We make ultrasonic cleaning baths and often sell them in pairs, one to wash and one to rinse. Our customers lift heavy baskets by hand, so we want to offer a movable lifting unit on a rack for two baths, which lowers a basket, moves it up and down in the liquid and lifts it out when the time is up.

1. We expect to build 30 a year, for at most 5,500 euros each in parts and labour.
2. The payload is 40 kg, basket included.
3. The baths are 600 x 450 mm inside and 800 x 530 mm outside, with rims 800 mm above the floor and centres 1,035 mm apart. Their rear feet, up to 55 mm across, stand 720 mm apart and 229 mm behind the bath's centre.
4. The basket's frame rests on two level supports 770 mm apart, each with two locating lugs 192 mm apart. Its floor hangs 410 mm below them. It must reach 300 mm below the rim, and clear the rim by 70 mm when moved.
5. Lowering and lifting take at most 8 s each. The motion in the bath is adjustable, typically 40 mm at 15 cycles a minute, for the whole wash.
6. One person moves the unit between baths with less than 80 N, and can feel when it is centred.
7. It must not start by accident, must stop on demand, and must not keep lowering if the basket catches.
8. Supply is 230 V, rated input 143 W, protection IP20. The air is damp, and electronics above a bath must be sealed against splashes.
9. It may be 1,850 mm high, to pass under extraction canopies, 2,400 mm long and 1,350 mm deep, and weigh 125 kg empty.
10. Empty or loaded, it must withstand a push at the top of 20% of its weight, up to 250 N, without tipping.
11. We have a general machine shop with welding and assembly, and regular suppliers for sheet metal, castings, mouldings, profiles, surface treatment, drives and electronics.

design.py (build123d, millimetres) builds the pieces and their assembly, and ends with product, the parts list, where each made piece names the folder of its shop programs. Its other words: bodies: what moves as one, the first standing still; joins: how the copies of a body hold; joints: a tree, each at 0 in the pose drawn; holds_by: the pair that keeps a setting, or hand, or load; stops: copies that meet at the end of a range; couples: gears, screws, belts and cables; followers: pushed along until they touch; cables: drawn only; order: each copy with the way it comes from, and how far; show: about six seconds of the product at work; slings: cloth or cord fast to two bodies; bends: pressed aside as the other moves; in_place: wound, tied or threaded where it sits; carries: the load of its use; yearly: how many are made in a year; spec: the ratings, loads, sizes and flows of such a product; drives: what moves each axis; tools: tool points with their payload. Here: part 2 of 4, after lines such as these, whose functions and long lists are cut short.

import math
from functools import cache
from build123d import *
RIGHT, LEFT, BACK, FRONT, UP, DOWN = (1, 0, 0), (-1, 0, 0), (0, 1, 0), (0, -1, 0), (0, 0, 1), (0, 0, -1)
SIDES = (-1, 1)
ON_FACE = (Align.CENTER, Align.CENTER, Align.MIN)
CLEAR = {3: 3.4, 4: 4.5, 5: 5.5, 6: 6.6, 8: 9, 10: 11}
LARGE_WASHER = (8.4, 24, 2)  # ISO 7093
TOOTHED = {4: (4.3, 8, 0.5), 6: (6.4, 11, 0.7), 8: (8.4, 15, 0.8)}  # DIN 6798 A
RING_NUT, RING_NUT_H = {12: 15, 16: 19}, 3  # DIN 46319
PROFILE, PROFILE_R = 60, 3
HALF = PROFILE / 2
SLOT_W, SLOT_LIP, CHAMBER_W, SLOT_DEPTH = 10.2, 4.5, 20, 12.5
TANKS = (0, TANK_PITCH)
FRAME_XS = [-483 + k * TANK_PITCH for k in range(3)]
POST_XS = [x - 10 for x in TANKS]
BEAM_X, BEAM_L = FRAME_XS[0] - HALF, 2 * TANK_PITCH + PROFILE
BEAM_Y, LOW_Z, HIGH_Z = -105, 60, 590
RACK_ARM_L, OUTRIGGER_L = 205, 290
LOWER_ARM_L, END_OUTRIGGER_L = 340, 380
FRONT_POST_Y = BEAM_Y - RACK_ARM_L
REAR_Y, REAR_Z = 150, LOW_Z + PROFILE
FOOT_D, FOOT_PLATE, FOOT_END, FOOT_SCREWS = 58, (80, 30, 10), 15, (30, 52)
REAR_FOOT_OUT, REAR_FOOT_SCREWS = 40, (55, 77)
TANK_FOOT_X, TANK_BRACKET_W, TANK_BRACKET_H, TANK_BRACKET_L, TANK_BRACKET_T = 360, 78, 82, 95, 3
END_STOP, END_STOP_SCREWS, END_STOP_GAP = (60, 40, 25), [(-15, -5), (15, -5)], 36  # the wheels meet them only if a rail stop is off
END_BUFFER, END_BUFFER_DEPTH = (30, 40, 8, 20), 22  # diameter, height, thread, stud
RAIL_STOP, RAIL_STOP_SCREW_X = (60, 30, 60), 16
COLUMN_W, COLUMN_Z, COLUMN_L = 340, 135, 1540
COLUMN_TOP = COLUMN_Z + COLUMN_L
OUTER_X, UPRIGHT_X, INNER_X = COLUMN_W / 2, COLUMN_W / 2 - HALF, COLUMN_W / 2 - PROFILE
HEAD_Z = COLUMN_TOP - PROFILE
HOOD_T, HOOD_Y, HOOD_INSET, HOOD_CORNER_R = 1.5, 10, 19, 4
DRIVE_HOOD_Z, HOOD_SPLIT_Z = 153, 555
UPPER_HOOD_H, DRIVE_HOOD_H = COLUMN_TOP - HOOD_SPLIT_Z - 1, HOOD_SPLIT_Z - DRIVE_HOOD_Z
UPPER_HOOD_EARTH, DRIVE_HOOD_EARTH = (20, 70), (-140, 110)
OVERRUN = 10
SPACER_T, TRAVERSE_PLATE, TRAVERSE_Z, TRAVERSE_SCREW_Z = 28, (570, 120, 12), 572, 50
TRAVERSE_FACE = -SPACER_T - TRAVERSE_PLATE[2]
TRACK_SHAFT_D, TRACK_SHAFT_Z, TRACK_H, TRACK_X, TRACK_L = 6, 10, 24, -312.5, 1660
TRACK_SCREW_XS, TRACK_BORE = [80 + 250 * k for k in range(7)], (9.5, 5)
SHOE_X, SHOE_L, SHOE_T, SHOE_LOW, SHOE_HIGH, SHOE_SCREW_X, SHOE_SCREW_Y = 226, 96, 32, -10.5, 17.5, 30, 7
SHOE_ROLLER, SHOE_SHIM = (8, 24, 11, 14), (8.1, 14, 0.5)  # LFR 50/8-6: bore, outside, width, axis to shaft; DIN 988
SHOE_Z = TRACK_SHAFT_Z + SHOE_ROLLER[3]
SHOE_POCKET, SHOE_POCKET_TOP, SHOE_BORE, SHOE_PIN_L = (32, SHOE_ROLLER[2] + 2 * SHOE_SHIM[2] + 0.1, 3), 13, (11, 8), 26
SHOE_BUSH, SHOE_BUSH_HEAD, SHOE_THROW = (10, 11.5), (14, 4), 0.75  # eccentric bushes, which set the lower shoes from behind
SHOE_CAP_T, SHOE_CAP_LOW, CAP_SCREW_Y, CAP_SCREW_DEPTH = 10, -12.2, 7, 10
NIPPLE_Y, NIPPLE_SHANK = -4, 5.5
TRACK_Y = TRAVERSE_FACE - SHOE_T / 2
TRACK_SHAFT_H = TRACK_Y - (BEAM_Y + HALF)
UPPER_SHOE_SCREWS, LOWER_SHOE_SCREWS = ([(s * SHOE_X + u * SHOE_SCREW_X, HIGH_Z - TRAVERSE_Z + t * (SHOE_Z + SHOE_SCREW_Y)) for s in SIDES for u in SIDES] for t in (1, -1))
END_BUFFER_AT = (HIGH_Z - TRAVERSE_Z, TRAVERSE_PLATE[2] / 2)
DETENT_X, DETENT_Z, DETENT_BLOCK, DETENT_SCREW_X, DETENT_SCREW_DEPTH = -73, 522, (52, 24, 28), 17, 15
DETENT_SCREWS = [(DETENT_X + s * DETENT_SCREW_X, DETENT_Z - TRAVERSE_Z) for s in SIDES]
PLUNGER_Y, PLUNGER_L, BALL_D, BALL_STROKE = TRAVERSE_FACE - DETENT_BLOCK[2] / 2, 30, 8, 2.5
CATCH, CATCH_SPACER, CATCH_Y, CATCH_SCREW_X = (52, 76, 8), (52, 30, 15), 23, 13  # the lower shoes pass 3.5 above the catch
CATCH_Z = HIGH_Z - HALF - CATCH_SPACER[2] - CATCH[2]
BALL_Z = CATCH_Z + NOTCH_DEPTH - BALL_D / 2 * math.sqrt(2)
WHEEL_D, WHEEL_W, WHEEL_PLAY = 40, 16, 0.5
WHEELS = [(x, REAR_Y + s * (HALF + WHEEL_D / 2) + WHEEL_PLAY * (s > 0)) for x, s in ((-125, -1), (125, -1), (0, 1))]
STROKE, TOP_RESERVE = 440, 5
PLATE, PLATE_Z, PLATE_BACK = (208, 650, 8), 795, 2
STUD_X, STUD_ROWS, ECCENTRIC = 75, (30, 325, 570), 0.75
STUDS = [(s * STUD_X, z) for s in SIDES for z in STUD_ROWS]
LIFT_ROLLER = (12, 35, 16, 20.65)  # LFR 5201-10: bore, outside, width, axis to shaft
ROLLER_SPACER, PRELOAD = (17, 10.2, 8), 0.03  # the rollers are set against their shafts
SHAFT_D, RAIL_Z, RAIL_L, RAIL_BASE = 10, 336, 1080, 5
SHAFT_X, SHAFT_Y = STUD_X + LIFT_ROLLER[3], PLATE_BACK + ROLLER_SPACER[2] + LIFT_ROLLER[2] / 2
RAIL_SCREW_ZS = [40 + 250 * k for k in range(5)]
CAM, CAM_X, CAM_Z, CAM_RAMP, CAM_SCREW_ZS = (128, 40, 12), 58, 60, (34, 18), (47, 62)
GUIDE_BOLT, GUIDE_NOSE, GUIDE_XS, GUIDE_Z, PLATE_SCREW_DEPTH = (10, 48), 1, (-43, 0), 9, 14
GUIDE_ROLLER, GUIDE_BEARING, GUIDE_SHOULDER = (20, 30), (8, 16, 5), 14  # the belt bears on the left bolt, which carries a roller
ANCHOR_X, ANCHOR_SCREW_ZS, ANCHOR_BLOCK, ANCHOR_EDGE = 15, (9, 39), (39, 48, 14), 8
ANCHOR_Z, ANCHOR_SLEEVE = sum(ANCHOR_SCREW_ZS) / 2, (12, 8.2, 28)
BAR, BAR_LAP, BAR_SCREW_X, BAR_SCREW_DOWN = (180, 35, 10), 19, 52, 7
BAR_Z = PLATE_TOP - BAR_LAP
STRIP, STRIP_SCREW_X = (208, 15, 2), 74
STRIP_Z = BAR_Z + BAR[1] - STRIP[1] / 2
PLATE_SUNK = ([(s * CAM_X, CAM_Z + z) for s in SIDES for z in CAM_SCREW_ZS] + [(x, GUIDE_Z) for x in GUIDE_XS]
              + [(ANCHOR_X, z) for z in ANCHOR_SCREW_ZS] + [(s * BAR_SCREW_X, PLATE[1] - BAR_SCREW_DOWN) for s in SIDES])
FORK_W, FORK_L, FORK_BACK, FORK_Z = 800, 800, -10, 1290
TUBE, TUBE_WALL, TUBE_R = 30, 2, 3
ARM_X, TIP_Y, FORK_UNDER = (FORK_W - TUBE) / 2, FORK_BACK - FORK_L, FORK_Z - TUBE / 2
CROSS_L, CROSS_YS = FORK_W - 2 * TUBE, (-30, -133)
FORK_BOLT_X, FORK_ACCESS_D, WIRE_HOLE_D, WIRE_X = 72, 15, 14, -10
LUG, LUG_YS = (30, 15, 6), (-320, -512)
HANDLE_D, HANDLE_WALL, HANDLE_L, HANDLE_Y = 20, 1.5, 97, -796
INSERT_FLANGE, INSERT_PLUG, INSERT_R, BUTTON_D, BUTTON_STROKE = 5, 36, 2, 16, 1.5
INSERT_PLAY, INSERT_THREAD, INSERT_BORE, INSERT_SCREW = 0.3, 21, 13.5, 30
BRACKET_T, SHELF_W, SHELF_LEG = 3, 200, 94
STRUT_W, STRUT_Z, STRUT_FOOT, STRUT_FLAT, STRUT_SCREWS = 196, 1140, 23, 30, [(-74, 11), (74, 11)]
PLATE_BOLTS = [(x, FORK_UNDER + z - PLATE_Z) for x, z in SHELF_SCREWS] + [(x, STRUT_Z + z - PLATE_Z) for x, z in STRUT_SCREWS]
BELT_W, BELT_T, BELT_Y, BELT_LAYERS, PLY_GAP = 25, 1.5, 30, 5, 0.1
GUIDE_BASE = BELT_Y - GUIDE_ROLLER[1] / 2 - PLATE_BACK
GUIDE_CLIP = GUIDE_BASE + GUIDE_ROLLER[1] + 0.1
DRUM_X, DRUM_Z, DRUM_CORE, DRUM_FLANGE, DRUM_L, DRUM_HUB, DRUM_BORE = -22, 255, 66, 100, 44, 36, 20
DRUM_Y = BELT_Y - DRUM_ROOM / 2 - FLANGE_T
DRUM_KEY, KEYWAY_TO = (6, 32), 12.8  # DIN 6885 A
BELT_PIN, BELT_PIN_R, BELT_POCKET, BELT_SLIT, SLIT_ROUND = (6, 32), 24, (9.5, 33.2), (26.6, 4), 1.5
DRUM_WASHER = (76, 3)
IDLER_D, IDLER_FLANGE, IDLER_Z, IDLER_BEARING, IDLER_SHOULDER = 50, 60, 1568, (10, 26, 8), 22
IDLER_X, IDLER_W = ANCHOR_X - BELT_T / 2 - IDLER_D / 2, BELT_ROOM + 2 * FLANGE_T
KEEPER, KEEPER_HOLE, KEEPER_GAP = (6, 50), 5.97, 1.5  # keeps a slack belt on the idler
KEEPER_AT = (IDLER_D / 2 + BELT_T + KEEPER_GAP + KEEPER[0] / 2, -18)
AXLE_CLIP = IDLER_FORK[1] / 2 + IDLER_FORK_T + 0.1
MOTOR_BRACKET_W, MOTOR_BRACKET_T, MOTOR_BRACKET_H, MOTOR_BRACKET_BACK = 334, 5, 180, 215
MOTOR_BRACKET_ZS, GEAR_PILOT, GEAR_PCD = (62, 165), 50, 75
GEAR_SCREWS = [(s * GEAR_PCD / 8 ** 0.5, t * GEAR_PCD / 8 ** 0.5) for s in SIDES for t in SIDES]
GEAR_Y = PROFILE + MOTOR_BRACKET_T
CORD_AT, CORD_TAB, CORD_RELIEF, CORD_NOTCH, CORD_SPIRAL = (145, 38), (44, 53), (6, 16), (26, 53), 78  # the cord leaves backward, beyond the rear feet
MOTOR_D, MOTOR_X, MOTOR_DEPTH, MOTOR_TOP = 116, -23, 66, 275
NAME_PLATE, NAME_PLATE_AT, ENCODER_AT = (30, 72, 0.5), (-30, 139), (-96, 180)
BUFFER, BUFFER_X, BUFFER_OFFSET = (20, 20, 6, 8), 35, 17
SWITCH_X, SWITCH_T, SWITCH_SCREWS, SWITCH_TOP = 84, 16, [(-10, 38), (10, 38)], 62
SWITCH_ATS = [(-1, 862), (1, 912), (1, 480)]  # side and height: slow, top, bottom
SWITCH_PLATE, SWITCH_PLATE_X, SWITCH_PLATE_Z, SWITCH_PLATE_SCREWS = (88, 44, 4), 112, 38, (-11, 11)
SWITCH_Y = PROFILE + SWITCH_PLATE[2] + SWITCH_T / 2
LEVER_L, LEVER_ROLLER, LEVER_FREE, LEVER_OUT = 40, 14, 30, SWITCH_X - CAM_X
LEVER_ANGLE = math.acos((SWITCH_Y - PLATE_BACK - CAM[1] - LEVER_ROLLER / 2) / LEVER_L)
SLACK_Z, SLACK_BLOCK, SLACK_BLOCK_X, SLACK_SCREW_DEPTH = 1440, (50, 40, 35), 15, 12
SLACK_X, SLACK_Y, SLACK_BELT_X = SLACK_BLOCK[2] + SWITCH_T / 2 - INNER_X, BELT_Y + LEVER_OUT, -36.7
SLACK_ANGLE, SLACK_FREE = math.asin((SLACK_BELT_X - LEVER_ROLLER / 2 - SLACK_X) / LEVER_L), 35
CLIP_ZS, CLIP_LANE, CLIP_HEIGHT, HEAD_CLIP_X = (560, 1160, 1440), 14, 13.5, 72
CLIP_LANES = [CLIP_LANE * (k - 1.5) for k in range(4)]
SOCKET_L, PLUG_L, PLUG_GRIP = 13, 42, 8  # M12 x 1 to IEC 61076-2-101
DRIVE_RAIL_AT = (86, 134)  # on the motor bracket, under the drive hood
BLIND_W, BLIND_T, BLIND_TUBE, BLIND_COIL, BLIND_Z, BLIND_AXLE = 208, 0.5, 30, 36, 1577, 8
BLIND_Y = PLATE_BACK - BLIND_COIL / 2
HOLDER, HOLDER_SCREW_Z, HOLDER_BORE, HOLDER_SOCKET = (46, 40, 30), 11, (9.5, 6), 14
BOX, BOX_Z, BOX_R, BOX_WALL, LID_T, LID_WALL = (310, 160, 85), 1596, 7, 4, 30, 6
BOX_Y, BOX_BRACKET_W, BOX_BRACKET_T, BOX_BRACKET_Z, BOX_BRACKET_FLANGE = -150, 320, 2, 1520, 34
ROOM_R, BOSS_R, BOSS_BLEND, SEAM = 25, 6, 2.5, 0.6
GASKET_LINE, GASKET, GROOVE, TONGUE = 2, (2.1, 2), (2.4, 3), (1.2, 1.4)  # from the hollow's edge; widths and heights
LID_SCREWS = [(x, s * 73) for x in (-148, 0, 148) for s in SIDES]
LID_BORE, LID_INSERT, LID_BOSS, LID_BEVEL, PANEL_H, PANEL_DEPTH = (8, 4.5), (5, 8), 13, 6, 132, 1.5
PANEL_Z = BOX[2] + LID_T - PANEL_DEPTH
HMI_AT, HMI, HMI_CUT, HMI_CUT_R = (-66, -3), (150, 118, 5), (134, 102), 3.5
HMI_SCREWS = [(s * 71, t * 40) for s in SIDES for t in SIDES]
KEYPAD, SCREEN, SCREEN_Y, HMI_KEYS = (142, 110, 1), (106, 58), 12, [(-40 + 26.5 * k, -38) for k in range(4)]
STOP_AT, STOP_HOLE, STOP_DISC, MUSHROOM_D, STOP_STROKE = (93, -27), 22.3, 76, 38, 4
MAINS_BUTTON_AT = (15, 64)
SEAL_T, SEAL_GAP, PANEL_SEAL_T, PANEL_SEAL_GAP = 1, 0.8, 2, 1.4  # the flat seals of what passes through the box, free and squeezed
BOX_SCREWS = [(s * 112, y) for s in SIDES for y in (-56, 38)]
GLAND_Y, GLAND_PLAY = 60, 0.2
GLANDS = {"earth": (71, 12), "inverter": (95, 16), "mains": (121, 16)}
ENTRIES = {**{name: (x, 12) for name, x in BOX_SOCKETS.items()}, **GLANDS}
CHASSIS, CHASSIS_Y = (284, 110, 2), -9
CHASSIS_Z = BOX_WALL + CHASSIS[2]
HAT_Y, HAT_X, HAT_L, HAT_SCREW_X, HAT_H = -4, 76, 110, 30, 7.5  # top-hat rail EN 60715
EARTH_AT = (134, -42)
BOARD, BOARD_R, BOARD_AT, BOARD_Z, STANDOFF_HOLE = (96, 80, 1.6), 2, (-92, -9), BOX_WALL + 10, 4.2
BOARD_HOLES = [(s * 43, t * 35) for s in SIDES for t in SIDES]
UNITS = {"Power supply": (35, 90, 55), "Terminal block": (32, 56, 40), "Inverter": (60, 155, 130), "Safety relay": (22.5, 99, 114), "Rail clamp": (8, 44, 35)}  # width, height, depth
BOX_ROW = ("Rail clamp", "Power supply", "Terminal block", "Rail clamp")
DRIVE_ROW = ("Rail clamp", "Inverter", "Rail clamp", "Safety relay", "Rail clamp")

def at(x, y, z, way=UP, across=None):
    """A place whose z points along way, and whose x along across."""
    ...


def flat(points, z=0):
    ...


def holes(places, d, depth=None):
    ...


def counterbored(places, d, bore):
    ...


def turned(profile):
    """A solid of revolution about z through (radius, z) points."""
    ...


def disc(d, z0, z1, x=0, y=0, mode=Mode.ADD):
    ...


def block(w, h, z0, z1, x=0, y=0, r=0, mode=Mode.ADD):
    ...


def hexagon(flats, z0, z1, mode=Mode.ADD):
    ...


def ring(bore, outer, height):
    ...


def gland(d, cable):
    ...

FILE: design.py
@cache
def cord_gland():
    """With a spiral that keeps the cord from kinking; its turns are drawn as rings"""
    rings = [(r - k / 5, z + 6 * k) for k in range(9) for r, z in ((7, 25), (7, 28), (5.8, 28), (5.8, 31))][:-2]
    with BuildPart() as p:
        add(gland(16, 8))
        add(turned([(4, 25), *rings, (rings[-1][0], CORD_SPIRAL), (4, CORD_SPIRAL)]))
    return p.part


@cache
def panel_socket():
    with BuildPart() as p:
        disc(12, -8, SOCKET_L)
        hexagon(15, 0, 3.5)
        Hole(3.25)
    return p.part


@cache
def round_plug():
    """Origin on the end of the socket that it is screwed to."""
    end = PLUG_L - PLUG_GRIP
    with BuildPart() as p:
        add(turned([(6, -PLUG_GRIP), (7.25, -PLUG_GRIP), (7.25, 4), (6, 4), (6, 6), (7, 6), (7, end - 12), (4.5, end), (3.25, end), (3.25, 0), (6, 0)]))
    return p.part


@cache
def cable_clip():
    """The cables are laid into open grooves, and a lid on a film hinge is snapped over them."""
    w = 3 * CLIP_LANE + 16
    with BuildPart() as p:
        block(w, 12, 0, 20)
        block(SLOT_W - 0.4, SLOT_W - 0.4, -SLOT_LIP, 0)
        block(CHAMBER_W - 1, CHAMBER_W - 1, -SLOT_LIP - 3, -SLOT_LIP)
        holes([at(x, 0, CLIP_HEIGHT, FRONT) for x in CLIP_LANES], 8.5)
        for x in CLIP_LANES:
            block(8.5, 12, CLIP_HEIGHT, 18, x=x, mode=Mode.SUBTRACT)
        block(w - 1, 12, 17.8, 18.2, x=0.5, mode=Mode.SUBTRACT)
    return p.part


@cache
def tube_plug():
    plug = TUBE - 2 * TUBE_WALL + 0.04
    with BuildPart() as p:
        block(TUBE, TUBE, 0, 2, r=TUBE_R)
        block(plug, plug, -7, 0, r=2)
    return p.part


@cache
def handle_plug():
    plug = HANDLE_D / 2 - HANDLE_WALL + 0.02
    with BuildPart() as p:
        add(turned([(0, -10), (plug, -10), (plug, 0), (HANDLE_D / 2, 0), (HANDLE_D / 2, 3), (HANDLE_D / 2 - 1.5, 4), (0, 4)]))
    return p.part


@cache
def nipple():
    with BuildPart() as p:
        disc(5, -NIPPLE_SHANK, 0)
        hexagon(6, 0, 2)
        Hole(0.75)
    return p.part


@cache
def buffer(d, height, stud_d, stud_length):
    with BuildPart() as p:
        disc(d, 0, height)
        disc(stud_d, -stud_length, 0)
    return p.part


@cache
def shoe_bush():
    """Origin under the head, on the bore's axis."""
    with BuildPart() as p:
        disc(SHOE_BUSH[0] - 0.03, -SHOE_BUSH[1], 0, x=SHOE_THROW)
        hexagon(SHOE_BUSH_HEAD[0], 0, SHOE_BUSH_HEAD[1])
        Hole(3.05)
    return p.part


# ---------------------------------------------------------------- bought: rails, rollers and drive

@cache
def track_carrier():
    """The traverse rail's carrier: a tongue for the slot, and a shaft rolled into each edge by the rail's maker."""
    lip = TRACK_SHAFT_Z + 1.2
    with BuildPart() as p:
        with BuildSketch():
            Rectangle(TRACK_H, 2 * lip, align=(Align.MIN, Align.CENTER))
            Rectangle(0.8, SLOT_W - 0.2, align=(Align.MAX, Align.CENTER))
            with Locations(*[(TRACK_SHAFT_H, t * TRACK_SHAFT_Z) for t in SIDES]):
                Circle(TRACK_SHAFT_D / 2, mode=Mode.SUBTRACT)
        extrude(amount=TRACK_L)
        counterbored([at(TRACK_H, 0, z, RIGHT) for z in TRACK_SCREW_XS], 5, TRACK_BORE)
    return p.part


@cache
def rail_carrier():
    """The lift rail's carrier: origin on the upright's slot, x toward the middle of the column."""
    x, y, cheek = INNER_X - SHAFT_X, SHAFT_Y - HALF, SHAFT_D / 2 + 2.4
    with BuildPart() as p:
        with BuildSketch():
            Polygon((0, y - cheek), (x + 1.8, y - cheek), (x + 1.8, y + cheek), (RAIL_BASE, y + cheek), (RAIL_BASE, -y), (0, -y), align=None)
            Rectangle(0.8, SLOT_W - 0.2, align=(Align.MAX, Align.CENTER))
            with Locations((x, y)):
                Circle(SHAFT_D / 2, mode=Mode.SUBTRACT)
        extrude(amount=RAIL_L)
        holes([at(RAIL_BASE, 0, z, RIGHT) for z in RAIL_SCREW_ZS], CLEAR[5])
    return p.part


def outer_ring(inner, land, outer, width):
    """Points round a bearing's outer ring, whose seals lie a little below its faces."""
    return [(inner, 0.3), (land, 0.3), (land, 0), (outer, 0), (outer, width), (land, width), (land, width - 0.3), (inner, width - 0.3)]


@cache
def guide_bearing_outer():
    with BuildPart() as p:
        add(turned(outer_ring(5.35, GUIDE_SHOULDER / 2, GUIDE_BEARING[1] / 2, GUIDE_BEARING[2])))
    return p.part


@cache
def roller_inner(size):
    bore, _, width, _ = size
    return ring(bore, 1.6 * bore, width)


@cache
def roller_outer(size, shaft_d):
    bore, outer, width, reach = size
    with BuildPart() as p:
        with BuildSketch(Plane.XZ):
            Polygon(*outer_ring(0.8 * bore + 0.01, 0.38 * outer, outer / 2, width), align=None)
            with Locations((reach + 0.1 + PRELOAD, width / 2)):
                Circle(shaft_d / 2 + 0.1, mode=Mode.SUBTRACT)
        revolve()
    return p.part


STUD_L = 43


@cache
def stud(offset):
    """Origin under the head, on the shank's axis; the roller's seat stands off it by offset."""
    bore, _, width, _ = LIFT_ROLLER
    grip = width + ROLLER_SPACER[2] + PLATE[2]
    with BuildPart() as p:
        disc(17, 0, 4, x=offset)
        disc(bore, 0.5 - width, 0, x=offset)
        disc(9.98, 2 - grip, 0)
        disc(10, -STUD_L, 2 - grip)
        hexagon(6, 0.5, 4, Mode.SUBTRACT)
    return p.part


@cache
def wheel_tyre():
    with BuildPart() as p:
        disc(WHEEL_D, 0.5, WHEEL_W - 0.5)
        Hole(9.05)
    return p.part


@cache
def plunger_body():
    """Origin in the ball's centre."""
    with BuildPart() as p:
        disc(12, 1 - PLUNGER_L, 1)
        disc(BALL_D + 0.1, -BALL_D / 2 - BALL_STROKE, 1, mode=Mode.SUBTRACT)
        hexagon(6, 1 - PLUNGER_L, 5 - PLUNGER_L, Mode.SUBTRACT)
    return p.part


@cache
def plunger_ball():
    with BuildPart() as p:
        Sphere(BALL_D / 2)
    return p.part


@cache
def gear_motor():
    """Origin in the flange, z along the output shaft; the brake motor stands up along y."""
    motor = Plane((MOTOR_X, 0, -MOTOR_DEPTH), x_dir=RIGHT, z_dir=BACK)
    r = MOTOR_D / 2
    with BuildPart() as p:
        block(116, 120, -112, -6, x=-8, y=6, r=22)
        disc(92, -6, 0)
        disc(GEAR_PILOT, 0, 3)
        disc(76, -118, -112)
        add(motor * turned([(0, 60), (r - 4, 60), (r - 4, 78), (r - 11, 78), (r - 11, 195), (r, 195), (r, MOTOR_TOP - 18), (r - 16, MOTOR_TOP), (0, MOTOR_TOP)]))
        with BuildSketch(motor.offset(78)):
            with PolarLocations(r - 8, 16):
                Rectangle(12, 3)
        extrude(amount=117)
        block(40, 90, -MOTOR_DEPTH - 38, -MOTOR_DEPTH + 38, x=MOTOR_X - r - 8, y=135, r=5)  # terminal box
        with Locations(at(*ENCODER_AT, -MOTOR_DEPTH, BACK)):  # the encoder's socket
            Cylinder(6, SOCKET_L, align=ON_FACE)
        with Locations(*[at(MOTOR_X + s * (r - 0.2), 202, -MOTOR_DEPTH, (s, 0, 0)) for s in SIDES]):  # the cowl's screws
            Cylinder(4, 3.5, align=ON_FACE)
        block(44, 98, -MOTOR_DEPTH + r - 14, -MOTOR_DEPTH + r - 1, x=MOTOR_X, y=138)  # name plate's pad
        disc(25.1, -40, 3, mode=Mode.SUBTRACT)
        holes(flat(GEAR_SCREWS), 6, 14)
    return p.part


@cache
def name_plate():
    with BuildPart() as p:
        block(*NAME_PLATE[:2], 0, NAME_PLATE[2], r=2)
    return p.part


GEAR_SHOULDER = GEAR_Y - DRUM_Y - DRUM_L
GEAR_SHAFT_END, GEAR_KEY_Z = GEAR_SHOULDER + DRUM_L - 1, GEAR_SHOULDER + DRUM_L / 2


@cache
def gear_shaft():
    with BuildPart() as p:
        disc(25, -39.9, GEAR_SHOULDER)
        disc(DRUM_BORE - 0.01, GEAR_SHOULDER, GEAR_SHAFT_END)
        holes([Pos(0, 0, GEAR_SHAFT_END)], 6, 16)
        with Locations(at(DRUM_BORE / 2 - 3.5, 0, GEAR_KEY_Z, RIGHT, UP)):
            add(shaft_key(), mode=Mode.SUBTRACT)
    return p.part


@cache
def shaft_key():
    with BuildPart() as p:
        with BuildSketch():
            SlotOverall(DRUM_KEY[1], DRUM_KEY[0])
        extrude(amount=DRUM_KEY[0])
    return p.part


def strand(a, ra, b, rb):
    """The belt between two round faces; a radius is positive where its centre lies right of the run from a to b."""
    run = Vector(*b) - Vector(*a)
    left = run.normalized().rotate(Axis.Z, math.degrees(math.acos((ra - rb) / run.length)))
    p, q = Vector(*a) + left * ra, Vector(*b) + left * rb
    return [p - left * BELT_T / 2, q - left * BELT_T / 2, q + left * BELT_T / 2, p + left * BELT_T / 2]


@cache
def belt():
    """Origin on the drum's axis: wound on the drum, past the guide roller, over the idler and down to the anchor."""
    t = BELT_T
    bolt, idler, anchor = ((x - DRUM_X, z - DRUM_Z) for x, z in ((GUIDE_XS[0], PLATE_Z + GUIDE_Z), (IDLER_X, IDLER_Z), (ANCHOR_X, PLATE_Z + ANCHOR_Z)))
    coil, round_bolt, round_idler, eye = DRUM_CORE / 2 + BELT_LAYERS * t, -(GUIDE_ROLLER[0] + t) / 2, (IDLER_D + t) / 2, ANCHOR_SLEEVE[0] / 2
    slant, rising = strand((0, 0), coil - t / 2, bolt, round_bolt), strand(bolt, round_bolt, idler, round_idler)
    with BuildPart() as p:
        with BuildSketch():
            Circle(coil)
            Circle(DRUM_CORE / 2, mode=Mode.SUBTRACT)
            for centre, r in ((anchor, eye), (idler, IDLER_D / 2)):
                with Locations(centre):
                    Circle(r + t)
                    Circle(r, mode=Mode.SUBTRACT)
            with Locations(idler):
                Rectangle(IDLER_FLANGE, IDLER_FLANGE, align=(Align.CENTER, Align.MAX), mode=Mode.SUBTRACT)
            Polygon(slant[0], slant[1], rising[0], rising[1], rising[2], rising[3], slant[2], slant[3], align=None)
            with Locations((anchor[0], anchor[1] + eye)):
                Rectangle(t, idler[1] - anchor[1] - eye, align=(Align.CENTER, Align.MIN))
        extrude(amount=BELT_W / 2, both=True)
    return p.part


@cache
def belt_loop():
    """The belt's sewn end, round its pin in the drum."""
    with BuildPart() as p:
        with BuildSketch():
            with Locations((BELT_PIN_R, 0)):
                Circle(BELT_PIN[0] / 2 + BELT_T)
                Rectangle(DRUM_CORE / 2, 2 * BELT_T + PLY_GAP, align=(Align.MIN, Align.CENTER))
                Rectangle(DRUM_CORE / 2, PLY_GAP, align=(Align.MIN, Align.CENTER), mode=Mode.SUBTRACT)
                Circle(BELT_PIN[0] / 2, mode=Mode.SUBTRACT)
            Circle(DRUM_CORE / 2, mode=Mode.INTERSECT)
        extrude(amount=BELT_W / 2, both=True)
    return p.part


@cache
def blind():
    """Origin on the roller's axis, which runs along z; x points back and y up."""
    drop = BLIND_Z - STRIP_Z
    with BuildPart() as p:
        with BuildSketch():
            Circle(BLIND_COIL / 2)
            Circle(BLIND_TUBE / 2, mode=Mode.SUBTRACT)
            with Locations((BLIND_COIL / 2, 0)):
                Rectangle(BLIND_T, drop + STRIP[1] / 2, align=Align.MAX)
        extrude(amount=BLIND_W / 2, both=True)
        holes([at(BLIND_COIL / 2, -drop, s * STRIP_SCREW_X, RIGHT) for s in SIDES], CLEAR[4], 2)
    return p.part


@cache
def blind_tube():
    with BuildPart() as p:
        disc(BLIND_TUBE, -BLIND_W / 2 - 2, BLIND_W / 2 + 2)
        Hole(BLIND_AXLE / 2 + 0.05)
    return p.part


@cache
def blind_axle():
    end = INNER_X + HOLDER_SOCKET - 1
    with BuildPart() as p:
        disc(BLIND_AXLE - 0.05, -end, end)
    return p.part


# ---------------------------------------------------------------- bought: enclosure and electrics

def room_outline(grow=0):
    """The hollow of box and lid, with a boss round each of the two middle lid screws."""
    w, h = BOX[0] - 2 * (BOX_WALL - grow), BOX[1] - 2 * (BOX_WALL - grow)
    with BuildSketch() as s:
        RectangleRounded(w, h, ROOM_R + grow)
        for x, y in LID_SCREWS[2:4]:
            with Locations((x, y + math.copysign(BOSS_R, y))):
                SlotCenterToCenter(2 * BOSS_R, 2 * (BOSS_R - grow), rotation=90, mode=Mode.SUBTRACT)
        fillet([v for v in s.vertices() if abs(v.X) < 2 * BOSS_R and abs(v.Y) > h / 2 - 0.1], BOSS_BLEND + grow)
    return s.sketch


def seal_band(width):
    """A band along the rim, inside the lid screws."""
    return room_outline(GASKET_LINE + width / 2) - room_outline(GASKET_LINE - width / 2)


@cache
def control_box():
    """A moulded catalogue enclosure, drilled by its supplier; its draft is left out"""
    w, h, depth = BOX
    with BuildPart() as p:
        block(w, h, 0, depth, r=BOX_R)
        chamfer(p.edges().filter_by(Plane.XY), SEAM)
        extrude(Pos(0, 0, depth) * room_outline(), -(depth - BOX_WALL), mode=Mode.SUBTRACT)
        extrude(Pos(0, 0, depth) * seal_band(TONGUE[0]), TONGUE[1])
        holes(flat(LID_SCREWS, depth), LID_INSERT[0], LID_INSERT[1] + 4)
        holes(flat(BOX_SCREWS), CLEAR[5], 2 * BOX_WALL)
        for x, d in ENTRIES.values():
            holes([Pos(x, GLAND_Y)], d + GLAND_PLAY, 2 * BOX_WALL)
        holes([at(w / 2, *MAINS_BUTTON_AT, RIGHT)], BUTTON_D + GLAND_PLAY, 2 * BOX_WALL)
    return p.part


@cache
def box_lid():
    """Its long edges are bevelled between the screws' bosses, and the field between them is sunk."""
    w, h, _ = BOX
    with BuildPart() as p:
        block(w, h, 0, LID_T, r=BOX_R)
        chamfer(p.edges().group_by(Axis.Z)[0], SEAM)
        with BuildSketch(Plane.YZ):
            for s in SIDES:
                Polygon(*[(s * h / 2, LID_T - LID_BEVEL), (s * h / 2, LID_T), (s * (h / 2 - LID_BEVEL), LID_T)][::s], align=None)
        extrude(amount=w, both=True, mode=Mode.SUBTRACT)
        for x, y in LID_SCREWS:
            disc(LID_BOSS, LID_T - LID_BEVEL, LID_T, x, y)
        extrude(room_outline(), LID_T - LID_WALL, mode=Mode.SUBTRACT)
        extrude(seal_band(GROOVE[0]), GROOVE[1], mode=Mode.SUBTRACT)
        block(w, PANEL_H, LID_T - PANEL_DEPTH, LID_T, mode=Mode.SUBTRACT)
        counterbored(flat(LID_SCREWS, LID_T), 4, LID_BORE)
        block(*HMI_CUT, 0, LID_T, *HMI_AT, r=HMI_CUT_R, mode=Mode.SUBTRACT)
        holes([Pos(*HMI_AT) * place for place in flat(HMI_SCREWS)], CLEAR[3])
        holes([Pos(*STOP_AT)], STOP_HOLE)
    return p.part


@cache
def lid_gasket():
    """Drawn free: the box's tongue squeezes it by a fifth."""
    with BuildPart() as p:
        extrude(seal_band(GASKET[0]), GASKET[1])
    return p.part


@cache
def lid_insert():
    with BuildPart() as p:
        disc(LID_INSERT[0], -LID_INSERT[1], 0)
        Hole(2)
    return p.part


@cache
def limit_switch():
    """Origin on the lever's axis, which runs along x; y points up."""
    with BuildPart() as p:
        block(22, 24, -SWITCH_T / 2, SWITCH_T / 2, r=3)
        block(30, 50, -SWITCH_T / 2, SWITCH_T / 2, y=37, r=2)
        with Locations(at(0, SWITCH_TOP, 0, BACK)):
            Cylinder(6, SOCKET_L, align=ON_FACE)
        holes([at(11, 0, 0, RIGHT)], 6.1, 12)
        holes(flat(SWITCH_SCREWS), 4.3)
        for s in SIDES:
            holes(flat(SWITCH_SCREWS, s * SWITCH_T / 2), 7.5, 4)
    return p.part


@cache
def switch_lever():
    """z along its shaft, from the switch's middle toward the cam."""
    cam = LEVER_OUT
    with BuildPart() as p:
        disc(6, -0.9, cam - 6)
        with BuildSketch(Plane.XY.offset(cam - 9)):
            SlotCenterPoint((LEVER_L / 2, 0), (LEVER_L, 0), 7)
        extrude(amount=4)
        disc(LEVER_ROLLER, cam - 5, cam + 4, x=LEVER_L)
    return p.part


@cache
def button_body():
    with BuildPart() as p:
        add(turned([(0, -24), (6.5, -24), (6.5, -20), (BUTTON_D / 2, -20), (BUTTON_D / 2, 0), (9, 0), (9, 0.8), (7.5, 2),
                    (4.55, 2), (4.55, -4 - BUTTON_STROKE), (0, -4 - BUTTON_STROKE)]))
    return p.part


@cache
def button_cap():
    with BuildPart() as p:
        disc(9, -4, 2.2)
    return p.part


@cache
def stop_body():
    with BuildPart() as p:
        add(turned([(0, -16), (11, -16), (11, 0), (14.5, 0), (14.5, 4), (7.05, 4), (7.05, -2 - STOP_STROKE), (0, -2 - STOP_STROKE)]))
    return p.part


@cache
def stop_mushroom():
    r = MUSHROOM_D / 2
    with BuildPart() as p:
        with BuildSketch(Plane.XZ):
            with BuildLine():
                Polyline((0, 19), (0, -2), (7, -2), (7, 5 + STOP_STROKE), (r, 5 + STOP_STROKE), (r, 14))
                TangentArc((0, 19), (r, 14), tangent=(1, 0))
            make_face()
        revolve()
    return p.part


@cache
def stop_contacts():
    with BuildPart() as p:
        block(30, 40, -38, 0, r=3)
        holes([Pos()], 22, 13)
    return p.part


@cache
def touch_panel():
    w, h, t = HMI
    with BuildPart() as p:
        block(w, h, 0, t, r=2)
        chamfer(p.edges().group_by(Axis.Z)[-1], 0.5)
        block(HMI_CUT[0] - 1, HMI_CUT[1] - 1, -30, 0, r=4)
        block(*SCREEN, t - 1, t, y=SCREEN_Y, mode=Mode.SUBTRACT)
        holes(flat(HMI_SCREWS), 3, t - 0.4)
    return p.part


@cache
def panel_seal():
    with BuildPart() as p:
        block(*HMI[:2], 0, PANEL_SEAL_T, r=2)
        block(*HMI_CUT, 0, PANEL_SEAL_T, r=HMI_CUT_R, mode=Mode.SUBTRACT)
        holes(flat(HMI_SCREWS), CLEAR[3])
    return p.part


@cache
def keypad():
    w, h, t = KEYPAD
    with BuildPart() as p:
        block(w, h, 0, t, r=1)
        block(*SCREEN, 0, t, y=SCREEN_Y, mode=Mode.SUBTRACT)
        for x, y in HMI_KEYS:
            block(16, 15, t, t + 1.5, x, y, r=1.5)
    return p.part


@cache
def screen():
    with BuildPart() as p:
        block(*SCREEN, 0, 1)
    return p.part


@cache
def hat_rail():
    with BuildPart() as p:
        with BuildSketch(Plane.YZ):
            half = [(13.5, 0), (13.5, HAT_H - 1), (17.5, HAT_H - 1), (17.5, HAT_H), (12.5, HAT_H), (12.5, 1)]
            Polygon(*half, *[(-y, z) for y, z in reversed(half)], align=None)
        extrude(amount=HAT_L / 2, both=True)
        holes([Pos(s * HAT_SCREW_X, 0) for s in SIDES], CLEAR[4])
    return p.part


@cache
def rail_unit(name):
    """A unit whose clip grips the edges of the top-hat rail."""
    w, h, depth = UNITS[name]
    with BuildPart() as p:
        block(w, h, -4, depth - 14)
        block(w, h - 30, depth - 14, depth)
        block(w, 35.1, -1, 0, mode=Mode.SUBTRACT)
        block(w, 31, -4, -1, mode=Mode.SUBTRACT)
    return p.part


@cache
def mains_plug():
    with BuildPart() as p:
        add(turned([(0, 0), (6, 0), (8, 22), (18.5, 36), (18.5, 56), (0, 56)]))
        for s in SIDES:
            disc(4.8, 56, 75, x=s * 9.5)
    return p.part


# ---------------------------------------------------------------- places

def moved(places, z):
    return [place * Pos(0, 0, z) for place in places]


def on(places, points, z=0):
    return [place * Pos(x, y, z) for place in places for x, y in points]


def connectors(x, y, z, way, along):
    """The two connectors at a profile's end: way runs into that profile, and along is the other profile's slot."""
    return [Pos(Vector(along) * s * HALF) * at(x, y, z, way, tuple(s * v for v in along)) for s in SIDES]


def slot_places(points, way, along):
    return [at(*point, way, along) for point in points]


def row(rail, names):
    """Units side by side on a top-hat rail."""
    widths = [UNITS[name][0] for name in names]
    return [(name, rail * Pos(sum(widths[:k]) + (widths[k] - sum(widths)) / 2, 0, HAT_H)) for k, name in enumerate(names)]


def lever(side, z, angle):
    return at(side * SWITCH_X, SWITCH_Y, z, (-side, 0, 0), (0, -math.cos(angle), math.sin(angle)))


BEAM_FRONT, BEAM_BACK, BEAM_END = BEAM_Y - HALF, BEAM_Y + HALF, BEAM_X + BEAM_L
FOOT_Z = LOW_Z - HALF - FOOT_PLATE[2]
FEET = [at(x - 22, BEAM_Y, 0) for x in POST_XS] + [at(x, BEAM_FRONT - LOWER_ARM_L + FOOT_END, 0, UP, BACK) for x in FRAME_XS]

OUTRIGGER_ENDS = [(x, BEAM_BACK + length) for x, length in zip(FRAME_XS, (END_OUTRIGGER_L, OUTRIGGER_L, END_OUTRIGGER_L))]
REAR_FEET = [at(x, y + REAR_FOOT_OUT, 0, UP, FRONT) for x, y in OUTRIGGER_ENDS]
CARRIAGE = at(0, PLATE_BACK, PLATE_Z, FRONT)
TRAVERSE = at(0, -SPACER_T, TRAVERSE_Z, FRONT)
GEAR = at(DRUM_X, GEAR_Y, DRUM_Z, FRONT)
IDLER = at(IDLER_X, BELT_Y, IDLER_Z, FRONT)
CONTROL = at(0, BOX_Y - SEAL_GAP, BOX_Z, FRONT)
PANEL_SEAT, STOP_SEAT = CONTROL * Pos(*HMI_AT, PANEL_Z), CONTROL * Pos(*STOP_AT, PANEL_Z)
PANEL, STOP = PANEL_SEAT * Pos(0, 0, PANEL_SEAL_GAP), STOP_SEAT * Pos(0, 0, 1 + SEAL_GAP)
SHOES = [at(s * SHOE_X, TRAVERSE_FACE, HIGH_Z + t * SHOE_Z, FRONT, (t, 0, 0)) for t in (1, -1) for s in SIDES]
SHOE_ENDS = [shoe * at(s * SHOE_L / 2, 0, SHOE_T / 2, (s, 0, 0), (0, 0, -s)) for shoe in SHOES for s in SIDES]
STUD_PLACES = [at(x, SHAFT_Y + LIFT_ROLLER[2] / 2, PLATE_Z + z, BACK, UP) for x, z in STUDS]
LIFT_ROLLERS = [place * Pos(ECCENTRIC * (x > 0), 0, -LIFT_ROLLER[2]) for place, (x, _) in zip(STUD_PLACES, STUDS)]
WHEEL_PLACES = [at(x, y, DRIVE_HOOD_Z - ROLLER_SPACER[2] - WHEEL_W) for x, y in WHEELS]
GUIDE = at(GUIDE_XS[0], PLATE_BACK, PLATE_Z + GUIDE_Z, BACK)
SLACK_SWITCH = at(SLACK_X, SLACK_Y, SLACK_Z, LEFT, FRONT)
SWITCHES = [at(s * SWITCH_X, SWITCH_Y, z, (0, s, 0), (-s, 0, 0)) for s, z in SWITCH_ATS] + [SLACK_SWITCH]
LEVER_ANGLES = (LEVER_ANGLE, LEVER_ANGLE, math.radians(LEVER_FREE) - LEVER_ANGLE)  # the cams press the upper two; the bottom one stands free
SWITCH_SOCKET, ENCODER_SOCKET = at(0, SWITCH_TOP + SOCKET_L, 0, BACK), at(ENCODER_AT[0], ENCODER_AT[1] + SOCKET_L, -MOTOR_DEPTH, BACK)
BOX_HOLES = {size: [CONTROL * at(x, GLAND_Y, 0, DOWN) for x, d in ENTRIES.values() if d == size] for size in (12, 16)}
PANEL_SOCKETS = moved(BOX_HOLES[12][:-1], SEAL_GAP) + [at(WIRE_X, PLATE_BACK, FORK_Z, BACK)]
BOX_RAIL, DRIVE_RAIL = CONTROL * Pos(HAT_X, HAT_Y, CHASSIS_Z), at(DRIVE_RAIL_AT[0], GEAR_Y, DRIVE_HOOD_Z + DRIVE_RAIL_AT[1], BACK, LEFT)
ROWS = row(BOX_RAIL, BOX_ROW) + row(DRIVE_RAIL, DRIVE_ROW)
CORD = at(CORD_AT[0], MOTOR_BRACKET_BACK, DRIVE_HOOD_Z + CORD_AT[1], BACK)
BUFFER_ZS = (PLATE_Z - STROKE - BUFFER[1], BAR_Z + BAR[1] + TOP_RESERVE + BUFFER[1])
TIPS = [at(s * ARM_X, TIP_Y, FORK_Z, FRONT) for s in SIDES]
STOP_REACH = WHEEL_D / 2 + OVERRUN + END_STOP_GAP + END_STOP[0] / 2
RAIL_STOP_REACH = TRAVERSE_PLATE[0] / 2 + END_BUFFER[1] + OVERRUN + RAIL_STOP[0] / 2
END_STOPS = [at(x + wheel[0] + s * STOP_REACH, REAR_Y - HALF, REAR_Z - END_STOP_SCREWS[0][1], FRONT) for s, x, wheel in zip(SIDES, TANKS, WHEELS)]
MAINS_HOLE = CONTROL * at(BOX[0] / 2, *MAINS_BUTTON_AT, RIGHT)
EARTH_STUDS = [(CONTROL * Pos(*EARTH_AT, BOX_WALL), CHASSIS[2]), (at(*UPPER_HOOD_EARTH, COLUMN_TOP, DOWN), HOOD_T), (at(*DRIVE_HOOD_EARTH, HOOD_SPLIT_Z, DOWN), HOOD_T)]
EARTH_POINTS = [at(GLANDS["earth"][0], 0, HEAD_Z + HALF, FRONT), at(-20, PROFILE, HEAD_Z + HALF, BACK), at(-UPRIGHT_X, PROFILE, 450, BACK, UP),
                *[at(s * UPRIGHT_X, PROFILE, HEAD_Z + HALF, BACK, UP) for s in SIDES]]
PLUG_AT = (430, 660, 18.5)

AT = {
    "Rack beam": [at(BEAM_X, BEAM_Y, z, RIGHT) for z in (LOW_Z, HIGH_Z)],
    "Rear beam": [at(BEAM_X, REAR_Y, REAR_Z, RIGHT)],
    "Rack post": [at(x, BEAM_Y, LOW_Z + HALF) for x in FRAME_XS + POST_XS] + [at(x, FRONT_POST_Y, LOW_Z + HALF) for x in FRAME_XS],
    "Rack arm": [at(x, BEAM_FRONT, HIGH_Z, FRONT) for x in FRAME_XS],
    "Lower arm": [at(x, BEAM_FRONT, LOW_Z, FRONT) for x in FRAME_XS],
    "Outrigger": [at(FRAME_XS[1], BEAM_BACK, LOW_Z, BACK)],
    "End outrigger": [at(x, BEAM_BACK, LOW_Z, BACK) for x in FRAME_XS[::2]],
    "Post connector": [c for z, way in ((LOW_Z + HALF, UP), (HIGH_Z - HALF, DOWN)) for x in FRAME_XS + POST_XS for c in connectors(x, BEAM_Y, z, way, RIGHT)],
    "Front connector": [c for z, way in ((LOW_Z + HALF, UP), (HIGH_Z - HALF, DOWN)) for x in FRAME_XS for c in connectors(x, FRONT_POST_Y, z, way, BACK)],
    "Arm connector": [c for z in (LOW_Z, HIGH_Z) for x in FRAME_XS for c in connectors(x, BEAM_FRONT, z, FRONT, RIGHT)],
    "Outrigger connector": [c for x in FRAME_XS for c in connectors(x, BEAM_BACK, LOW_Z, BACK, RIGHT)],
    "Beam cap": [at(x, y, z, way) for x, way in ((BEAM_X, LEFT), (BEAM_END, RIGHT)) for y, z in ((BEAM_Y, LOW_Z), (BEAM_Y, HIGH_Z), (REAR_Y, REAR_Z))],
    "Arm cap": [at(x, BEAM_FRONT - length, z, FRONT) for z, length in ((LOW_Z, LOWER_ARM_L), (HIGH_Z, RACK_ARM_L)) for x in FRAME_XS]
    + [at(x, y, LOW_Z, BACK) for x, y in OUTRIGGER_ENDS],
    "Foot": FEET,
    "Rear foot": REAR_FEET,
    "Foot plate": moved(FEET, FOOT_Z),
    "Rear foot plate": moved(REAR_FEET, FOOT_Z),
    "Foot lock nut": moved(FEET + REAR_FEET, FOOT_Z - 5),
    "Tank bracket": [Pos(x + s * TANK_FOOT_X, BEAM_FRONT, 0) for x in TANKS for s in SIDES],
    "End stop": END_STOPS,
    "Rail stop": [at(x + s * RAIL_STOP_REACH, BEAM_BACK, HIGH_Z, BACK) for s, x in zip(SIDES, TANKS)],
    "Track carrier": [at(TRACK_X, BEAM_BACK, HIGH_Z, RIGHT)],
    "Track shaft": [at(TRACK_X, TRACK_Y, HIGH_Z + t * TRACK_SHAFT_Z, RIGHT) for t in (1, -1)],
    "Catch spacer": [at(x + DETENT_X, BEAM_Y, HIGH_Z - HALF, DOWN) for x in TANKS],
    "Catch": [at(x + DETENT_X, BEAM_Y, CATCH_Z + CATCH[2], DOWN) for x in TANKS],
    "Mains plug": [at(*PLUG_AT, RIGHT)],

    "Upright": [at(s * UPRIGHT_X, HALF, COLUMN_Z) for s in SIDES],
    "Cross member": [at(-INNER_X, HALF, z, RIGHT) for z in (COLUMN_Z + HALF, HEAD_Z + HALF)],
    "Column connector": [c for z in (COLUMN_Z + HALF, HEAD_Z + HALF) for s in SIDES for c in connectors(s * INNER_X, HALF, z, (-s, 0, 0), UP)],
    "Top cap": [at(s * UPRIGHT_X, HALF, COLUMN_TOP) for s in SIDES],
    "Rail carrier": [at(-INNER_X, HALF, RAIL_Z), at(INNER_X, HALF, RAIL_Z + RAIL_L, DOWN, LEFT)],
    "Lift shaft": [at(s * SHAFT_X, SHAFT_Y, RAIL_Z) for s in SIDES],
    "Traverse spacer": [at(s * UPRIGHT_X, 0, TRAVERSE_Z, FRONT) for s in SIDES],
    "Traverse plate": [TRAVERSE],
    "End buffer": [TRAVERSE * at(s * TRAVERSE_PLATE[0] / 2, *END_BUFFER_AT, (s, 0, 0)) for s in SIDES],
    "Roller shoe": SHOES[:2],
    "Lower shoe": SHOES[2:],
    "Shoe pin": moved(SHOES, 0.2),
    "Shoe roller hub": moved(SHOES, (SHOE_T - SHOE_ROLLER[2]) / 2),
    "Shoe roller": moved(SHOES, (SHOE_T - SHOE_ROLLER[2]) / 2),
    "Shoe shim": [shoe * at(0, 0, (SHOE_T + s * SHOE_ROLLER[2]) / 2, (0, 0, s)) for shoe in SHOES for s in SIDES],
    "Shoe bush": [TRAVERSE * at(x, y, 0, DOWN) for x, y in LOWER_SHOE_SCREWS],
    "Shoe screw": on(SHOES[:2], [(s * SHOE_SCREW_X, SHOE_SCREW_Y) for s in SIDES], SHOE_T - SHOE_BORE[1])
    + [TRAVERSE * at(x, y, -SHOE_BUSH_HEAD[1], DOWN) for x, y in LOWER_SHOE_SCREWS],
    "Shoe felt": SHOE_ENDS,
    "Shoe cap": SHOE_ENDS,
    "Shoe cap screw": on(SHOE_ENDS, [(0, CAP_SCREW_Y)], SHOE_CAP_T),
    "Oil nipple": on([end for end in SHOE_ENDS if abs(end.position.X) > SHOE_X], [(0, NIPPLE_Y)], SHOE_CAP_T),
    "Detent block": [at(DETENT_X, TRAVERSE_FACE, DETENT_Z, FRONT)],
    "Detent screw": [TRAVERSE * at(x, y, 0, DOWN) for x, y in DETENT_SCREWS],
    "Detent lock screw": [at(DETENT_X, TRAVERSE_FACE - DETENT_BLOCK[2], DETENT_Z, FRONT)],
    "Detent plunger": [at(DETENT_X, PLUNGER_Y, BALL_Z)],
    "Detent ball": [at(DETENT_X, PLUNGER_Y, BALL_Z)],
    "Motor bracket": [Pos(0, 0, DRIVE_HOOD_Z)],
    "Wheel hub": WHEEL_PLACES,
    "Wheel": WHEEL_PLACES,
    "Wheel bolt": [place * at(0, 0, 0, DOWN) for place in WHEEL_PLACES],
    "Wheel nut": flat(WHEELS, DRIVE_HOOD_Z + MOTOR_BRACKET_T),
    "Roller spacer": moved(STUD_PLACES, -LIFT_ROLLER[2] - ROLLER_SPACER[2]) + moved(WHEEL_PLACES, WHEEL_W),
    "Cord gland": [CORD],
    "Drive rail washer": on([DRIVE_RAIL], [(s * HAT_SCREW_X, 0) for s in SIDES], 1),
    "Drive rail screw": on([DRIVE_RAIL], [(s * HAT_SCREW_X, 0) for s in SIDES], 1 + TOOTHED[4][2]),
    "Gear motor": [GEAR],
    "Gear motor shaft": [GEAR],
    "Name plate": [GEAR * Pos(*NAME_PLATE_AT, MOTOR_D / 2 - 1 - MOTOR_DEPTH)],
    "Gear motor screw": on([GEAR], GEAR_SCREWS, MOTOR_BRACKET_T),
    "Drum key": [GEAR * at(DRUM_BORE / 2 - 3.5, 0, GEAR_KEY_Z, RIGHT, UP)],
    "Drum": [at(DRUM_X, DRUM_Y, DRUM_Z, BACK)],
    "Belt pin": [at(DRUM_X + BELT_PIN_R, DRUM_Y + 0.1, DRUM_Z, BACK)],
    "Drum washer": [at(DRUM_X, DRUM_Y, DRUM_Z, FRONT)],
    "Drum lock washer": [at(DRUM_X, DRUM_Y - DRUM_WASHER[1], DRUM_Z, FRONT)],
    "Drum screw": [at(DRUM_X, DRUM_Y - DRUM_WASHER[1] - TOOTHED[6][2], DRUM_Z, FRONT)],
    "Belt": [at(DRUM_X, BELT_Y, DRUM_Z, FRONT)],
    "Belt loop": [at(DRUM_X, BELT_Y, DRUM_Z, FRONT)],
    "Belt keeper": [IDLER * Pos(*KEEPER_AT, -KEEPER[1] / 2)],
    "Idler fork": [Pos(IDLER_X, BELT_Y, HEAD_Z)],
    "Idler": [IDLER * Pos(0, 0, -IDLER_W / 2)],
    "Idler axle": [IDLER],
    "Idler bearing inner": [IDLER * Pos(0, 0, z) for z in (-IDLER_W / 2, IDLER_W / 2 - IDLER_BEARING[2])],
    "Idler bearing outer": [IDLER * Pos(0, 0, z) for z in (-IDLER_W / 2, IDLER_W / 2 - IDLER_BEARING[2])],
    "Idler spacer": [IDLER * at(0, 0, s * IDLER_W / 2, (0, 0, s)) for s in SIDES],
    "Idler clip": [IDLER * at(0, 0, s * AXLE_CLIP, (0, 0, s)) for s in SIDES],
    "Buffer arm": [at(INNER_X, HALF, z, (0, s, 0), LEFT) for s, z in zip(SIDES, BUFFER_ZS)],
    "Buffer": [at(BUFFER_X, HALF - BUFFER_OFFSET, z, (0, 0, -s)) for s, z in zip(SIDES, BUFFER_ZS)],
    "Switch plate": [at(s * SWITCH_PLATE_X, PROFILE + SWITCH_PLATE[2] * (s > 0), z + SWITCH_PLATE_Z, (0, -s, 0), (s, 0, 0)) for s, z in SWITCH_ATS],
    "Slack block": [at(-INNER_X, HALF, SLACK_Z + SWITCH_PLATE_Z, RIGHT)],
    "Limit switch": SWITCHES,
    "Switch lever": [lever(s, z, angle) for (s, z), angle in zip(SWITCH_ATS, LEVER_ANGLES)]
    + [at(SLACK_X, SLACK_Y, SLACK_Z, FRONT, (math.sin(SLACK_ANGLE), 0, math.cos(SLACK_ANGLE)))],
    "Switch screw": [at(s * SWITCH_X + x, SWITCH_Y + 4, z + y, BACK) for s, z in SWITCH_ATS for x, y in SWITCH_SCREWS],
    "Slack switch screw": [SLACK_SWITCH * at(x, y, -4, DOWN) for x, y in SWITCH_SCREWS],
    "Panel socket": PANEL_SOCKETS,
    "Round plug": moved(PANEL_SOCKETS, SOCKET_L) + [switch * SWITCH_SOCKET for switch in SWITCHES] + [GEAR * ENCODER_SOCKET],
    "Cable clip": [at(s * UPRIGHT_X, PROFILE, z, BACK) for s in SIDES for z in CLIP_ZS] + [at(s * HEAD_CLIP_X, HALF, HEAD_Z, DOWN) for s in SIDES],
    "Front plate": [at(0, 0, COLUMN_Z, FRONT)],
    "Upper hood": [Pos(0, 0, COLUMN_TOP - UPPER_HOOD_H)],
    "Drive hood": [Pos(0, 0, DRIVE_HOOD_Z)],
    "Blind holder": [at(s * INNER_X, 0, BLIND_Z, FRONT, (s, 0, 0)) for s in SIDES],
    "Blind set screw": [at(s * (INNER_X + HOLDER_SOCKET / 2), BLIND_Y - BLIND_AXLE / 2 - 10, BLIND_Z, FRONT) for s in SIDES],
    "Blind axle": [at(0, BLIND_Y, BLIND_Z, RIGHT)],
    "Blind roller": [at(0, BLIND_Y, BLIND_Z, RIGHT)],
    "Blind": [at(0, BLIND_Y, BLIND_Z, RIGHT)],

    "Box bracket": [Pos(0, 0, BOX_BRACKET_Z)],
    "Box nut": [CONTROL * at(x, y, -SEAL_GAP - BOX_BRACKET_T, DOWN) for x, y in BOX_SCREWS],
    "Screw seal": [CONTROL * at(x, y, 0, DOWN) for x, y in BOX_SCREWS],
    "Control box": [CONTROL],
    "Lid insert": on([CONTROL], LID_SCREWS, BOX[2]),
    "Box screw": on([CONTROL], BOX_SCREWS, CHASSIS_Z),
    "Earth gland": moved(BOX_HOLES[12][-1:], SEAL_GAP),
    "Power gland": moved(BOX_HOLES[16], SEAL_GAP),
    "Small seal": BOX_HOLES[12],
    "Large seal": BOX_HOLES[16] + [MAINS_HOLE],
    "Socket nut": moved(BOX_HOLES[12], -BOX_WALL - RING_NUT_H),
    "Power gland nut": moved(BOX_HOLES[16], -BOX_WALL - RING_NUT_H),
    "Chassis": moved([CONTROL], BOX_WALL),
    "Standoff": on([CONTROL * Pos(*BOARD_AT)], BOARD_HOLES, BOX_WALL),
    "Controller board": [CONTROL * Pos(*BOARD_AT, BOARD_Z)],
    "Board screw": on([CONTROL * Pos(*BOARD_AT)], BOARD_HOLES, BOARD_Z + BOARD[2]),
    "Earth stud": [place for place, _ in EARTH_STUDS],
    "Earth washer": [place * Pos(0, 0, t) for place, t in EARTH_STUDS],
    "Earth nut": [place * Pos(0, 0, t + TOOTHED[4][2]) for place, t in EARTH_STUDS],
    "Frame earth washer": EARTH_POINTS,
    "Hat rail": [BOX_RAIL, DRIVE_RAIL],
    "Hat rail stud": on([BOX_RAIL], [(s * HAT_SCREW_X, 0) for s in SIDES], -CHASSIS[2]),
    "Hat rail nut": on([BOX_RAIL], [(s * HAT_SCREW_X, 0) for s in SIDES], 1),
    **{name: [place for unit, place in ROWS if unit == name] for name in UNITS},
    "Mains switch": moved([MAINS_HOLE], SEAL_GAP),
    "Mains switch cap": moved([MAINS_HOLE], SEAL_GAP),
    "Mains switch nut": moved([MAINS_HOLE], -BOX_WALL - RING_NUT_H),
    "Box lid": moved([CONTROL], BOX[2]),
    "Lid gasket": moved([CONTROL], BOX[2] + GROOVE[1] - GASKET[1]),
    "Lid screw": on([CONTROL], LID_SCREWS, BOX[2] + LID_T - LID_BORE[1]),
    "Panel seal": [PANEL_SEAT],
    "Touch panel": [PANEL],
    "Keypad": moved([PANEL], HMI[2]),
    "Screen": [PANEL * Pos(0, SCREEN_Y, HMI[2] - 1)],
    "Panel screw": [PANEL_SEAT * at(x, y, PANEL_DEPTH - LID_WALL, DOWN) for x, y in HMI_SCREWS],
    "Stop disc": [STOP_SEAT],
    "Stop seal": moved([STOP_SEAT], 1),
    "Emergency stop": [STOP],
    "Stop mushroom": [STOP],
    "Stop contacts": moved([STOP_SEAT], PANEL_DEPTH - LID_WALL),

    "Carriage plate": [CARRIAGE],
    "Roller stud": STUD_PLACES[:3],
    "Eccentric stud": STUD_PLACES[3:],
    "Lift roller hub": LIFT_ROLLERS,
    "Lift roller": LIFT_ROLLERS,
    "Stud nut": on([CARRIAGE], STUDS, PLATE[2]),
    "Cam": [at(s * CAM_X, PLATE_BACK, PLATE_Z + CAM_Z, LEFT, UP) for s in SIDES],
    "Guide bolt": on([CARRIAGE], [(GUIDE_XS[1], GUIDE_Z)]),
    "Guide axle": on([CARRIAGE], [(GUIDE_XS[0], GUIDE_Z)]),
    "Guide roller": moved([GUIDE], GUIDE_BASE),
    **{name: [GUIDE * Pos(0, 0, GUIDE_BASE + z) for z in (0, GUIDE_ROLLER[1] - GUIDE_BEARING[2])] for name in ("Guide bearing inner", "Guide bearing outer")},
    "Guide clip": moved([GUIDE], GUIDE_CLIP),
    "Anchor block": [at(ANCHOR_X, PLATE_BACK, PLATE_Z + ANCHOR_Z, BACK)],
    "Anchor sleeve": [at(ANCHOR_X, PLATE_BACK + ANCHOR_BLOCK[2], PLATE_Z + ANCHOR_Z, BACK)],
    "Anchor washer": [at(ANCHOR_X, PLATE_BACK + ANCHOR_BLOCK[2] + ANCHOR_SLEEVE[2], PLATE_Z + ANCHOR_Z, BACK)],
    "Anchor screw": [at(ANCHOR_X, PLATE_BACK + ANCHOR_BLOCK[2] + ANCHOR_SLEEVE[2] + LARGE_WASHER[2], PLATE_Z + ANCHOR_Z, BACK)],
    "Plate screw": on([CARRIAGE], PLATE_SUNK[:-2], PLATE[2]),
    "Bar screw": on([CARRIAGE], PLATE_SUNK[-2:], PLATE[2]),
    "Blind bar": [at(0, PLATE_BACK + BAR[2], BAR_Z, FRONT)],
    "Blind strip": [at(0, PLATE_BACK - BLIND_T, STRIP_Z, FRONT)],
    "Strip screw": [at(s * STRIP_SCREW_X, PLATE_BACK - BLIND_T - STRIP[2], STRIP_Z, FRONT) for s in SIDES],
    "Left arm": [at(-ARM_X, FORK_BACK, FORK_Z, FRONT)],
    "Right arm": [at(ARM_X, FORK_BACK, FORK_Z, FRONT)],
    "Grommet": [at(WIRE_X, CROSS_YS[0] + TUBE / 2, FORK_Z, BACK)],
    "Tip screw": [at(s * ARM_X, TIP_Y + INSERT_SCREW, FORK_UNDER, DOWN) for s in SIDES],
    "Rear cross tube": [at(0, CROSS_YS[0], FORK_Z, RIGHT)],
    "Front cross tube": [at(0, CROSS_YS[1], FORK_Z, RIGHT)],
    "Basket lug": [Pos(s * ARM_X, y, FORK_Z + TUBE / 2) for s in SIDES for y in LUG_YS],
    "Handle": [at(s * ARM_X, HANDLE_Y, FORK_UNDER, DOWN) for s in SIDES],
    "Handle plug": [at(s * ARM_X, HANDLE_Y, FORK_UNDER - HANDLE_L, DOWN) for s in SIDES],
    "Arm plug": [at(s * ARM_X, FORK_BACK, FORK_Z, BACK) for s in SIDES],
    "Tip insert": TIPS,
    "Start button": moved(TIPS, INSERT_FLANGE),
    "Start button cap": moved(TIPS, INSERT_FLANGE),
    "Fork shelf": [Pos(0, 0, FORK_UNDER)],
    "Fork strut": [Pos(0, 0, STRUT_Z)],
    "Bracket bolt": on([CARRIAGE], PLATE_BOLTS, PLATE[2] + BRACKET_T),
    "Bracket nut": [CARRIAGE * at(x, y, 0, DOWN) for x, y in PLATE_BOLTS],
    "Fork bolt": [Pos(s * FORK_BOLT_X, CROSS_YS[1], FORK_UNDER + TUBE_WALL) for s in SIDES],
    "Fork nut": [at(s * FORK_BOLT_X, CROSS_YS[1], FORK_UNDER - 2 * BRACKET_T, DOWN) for s in SIDES],
}
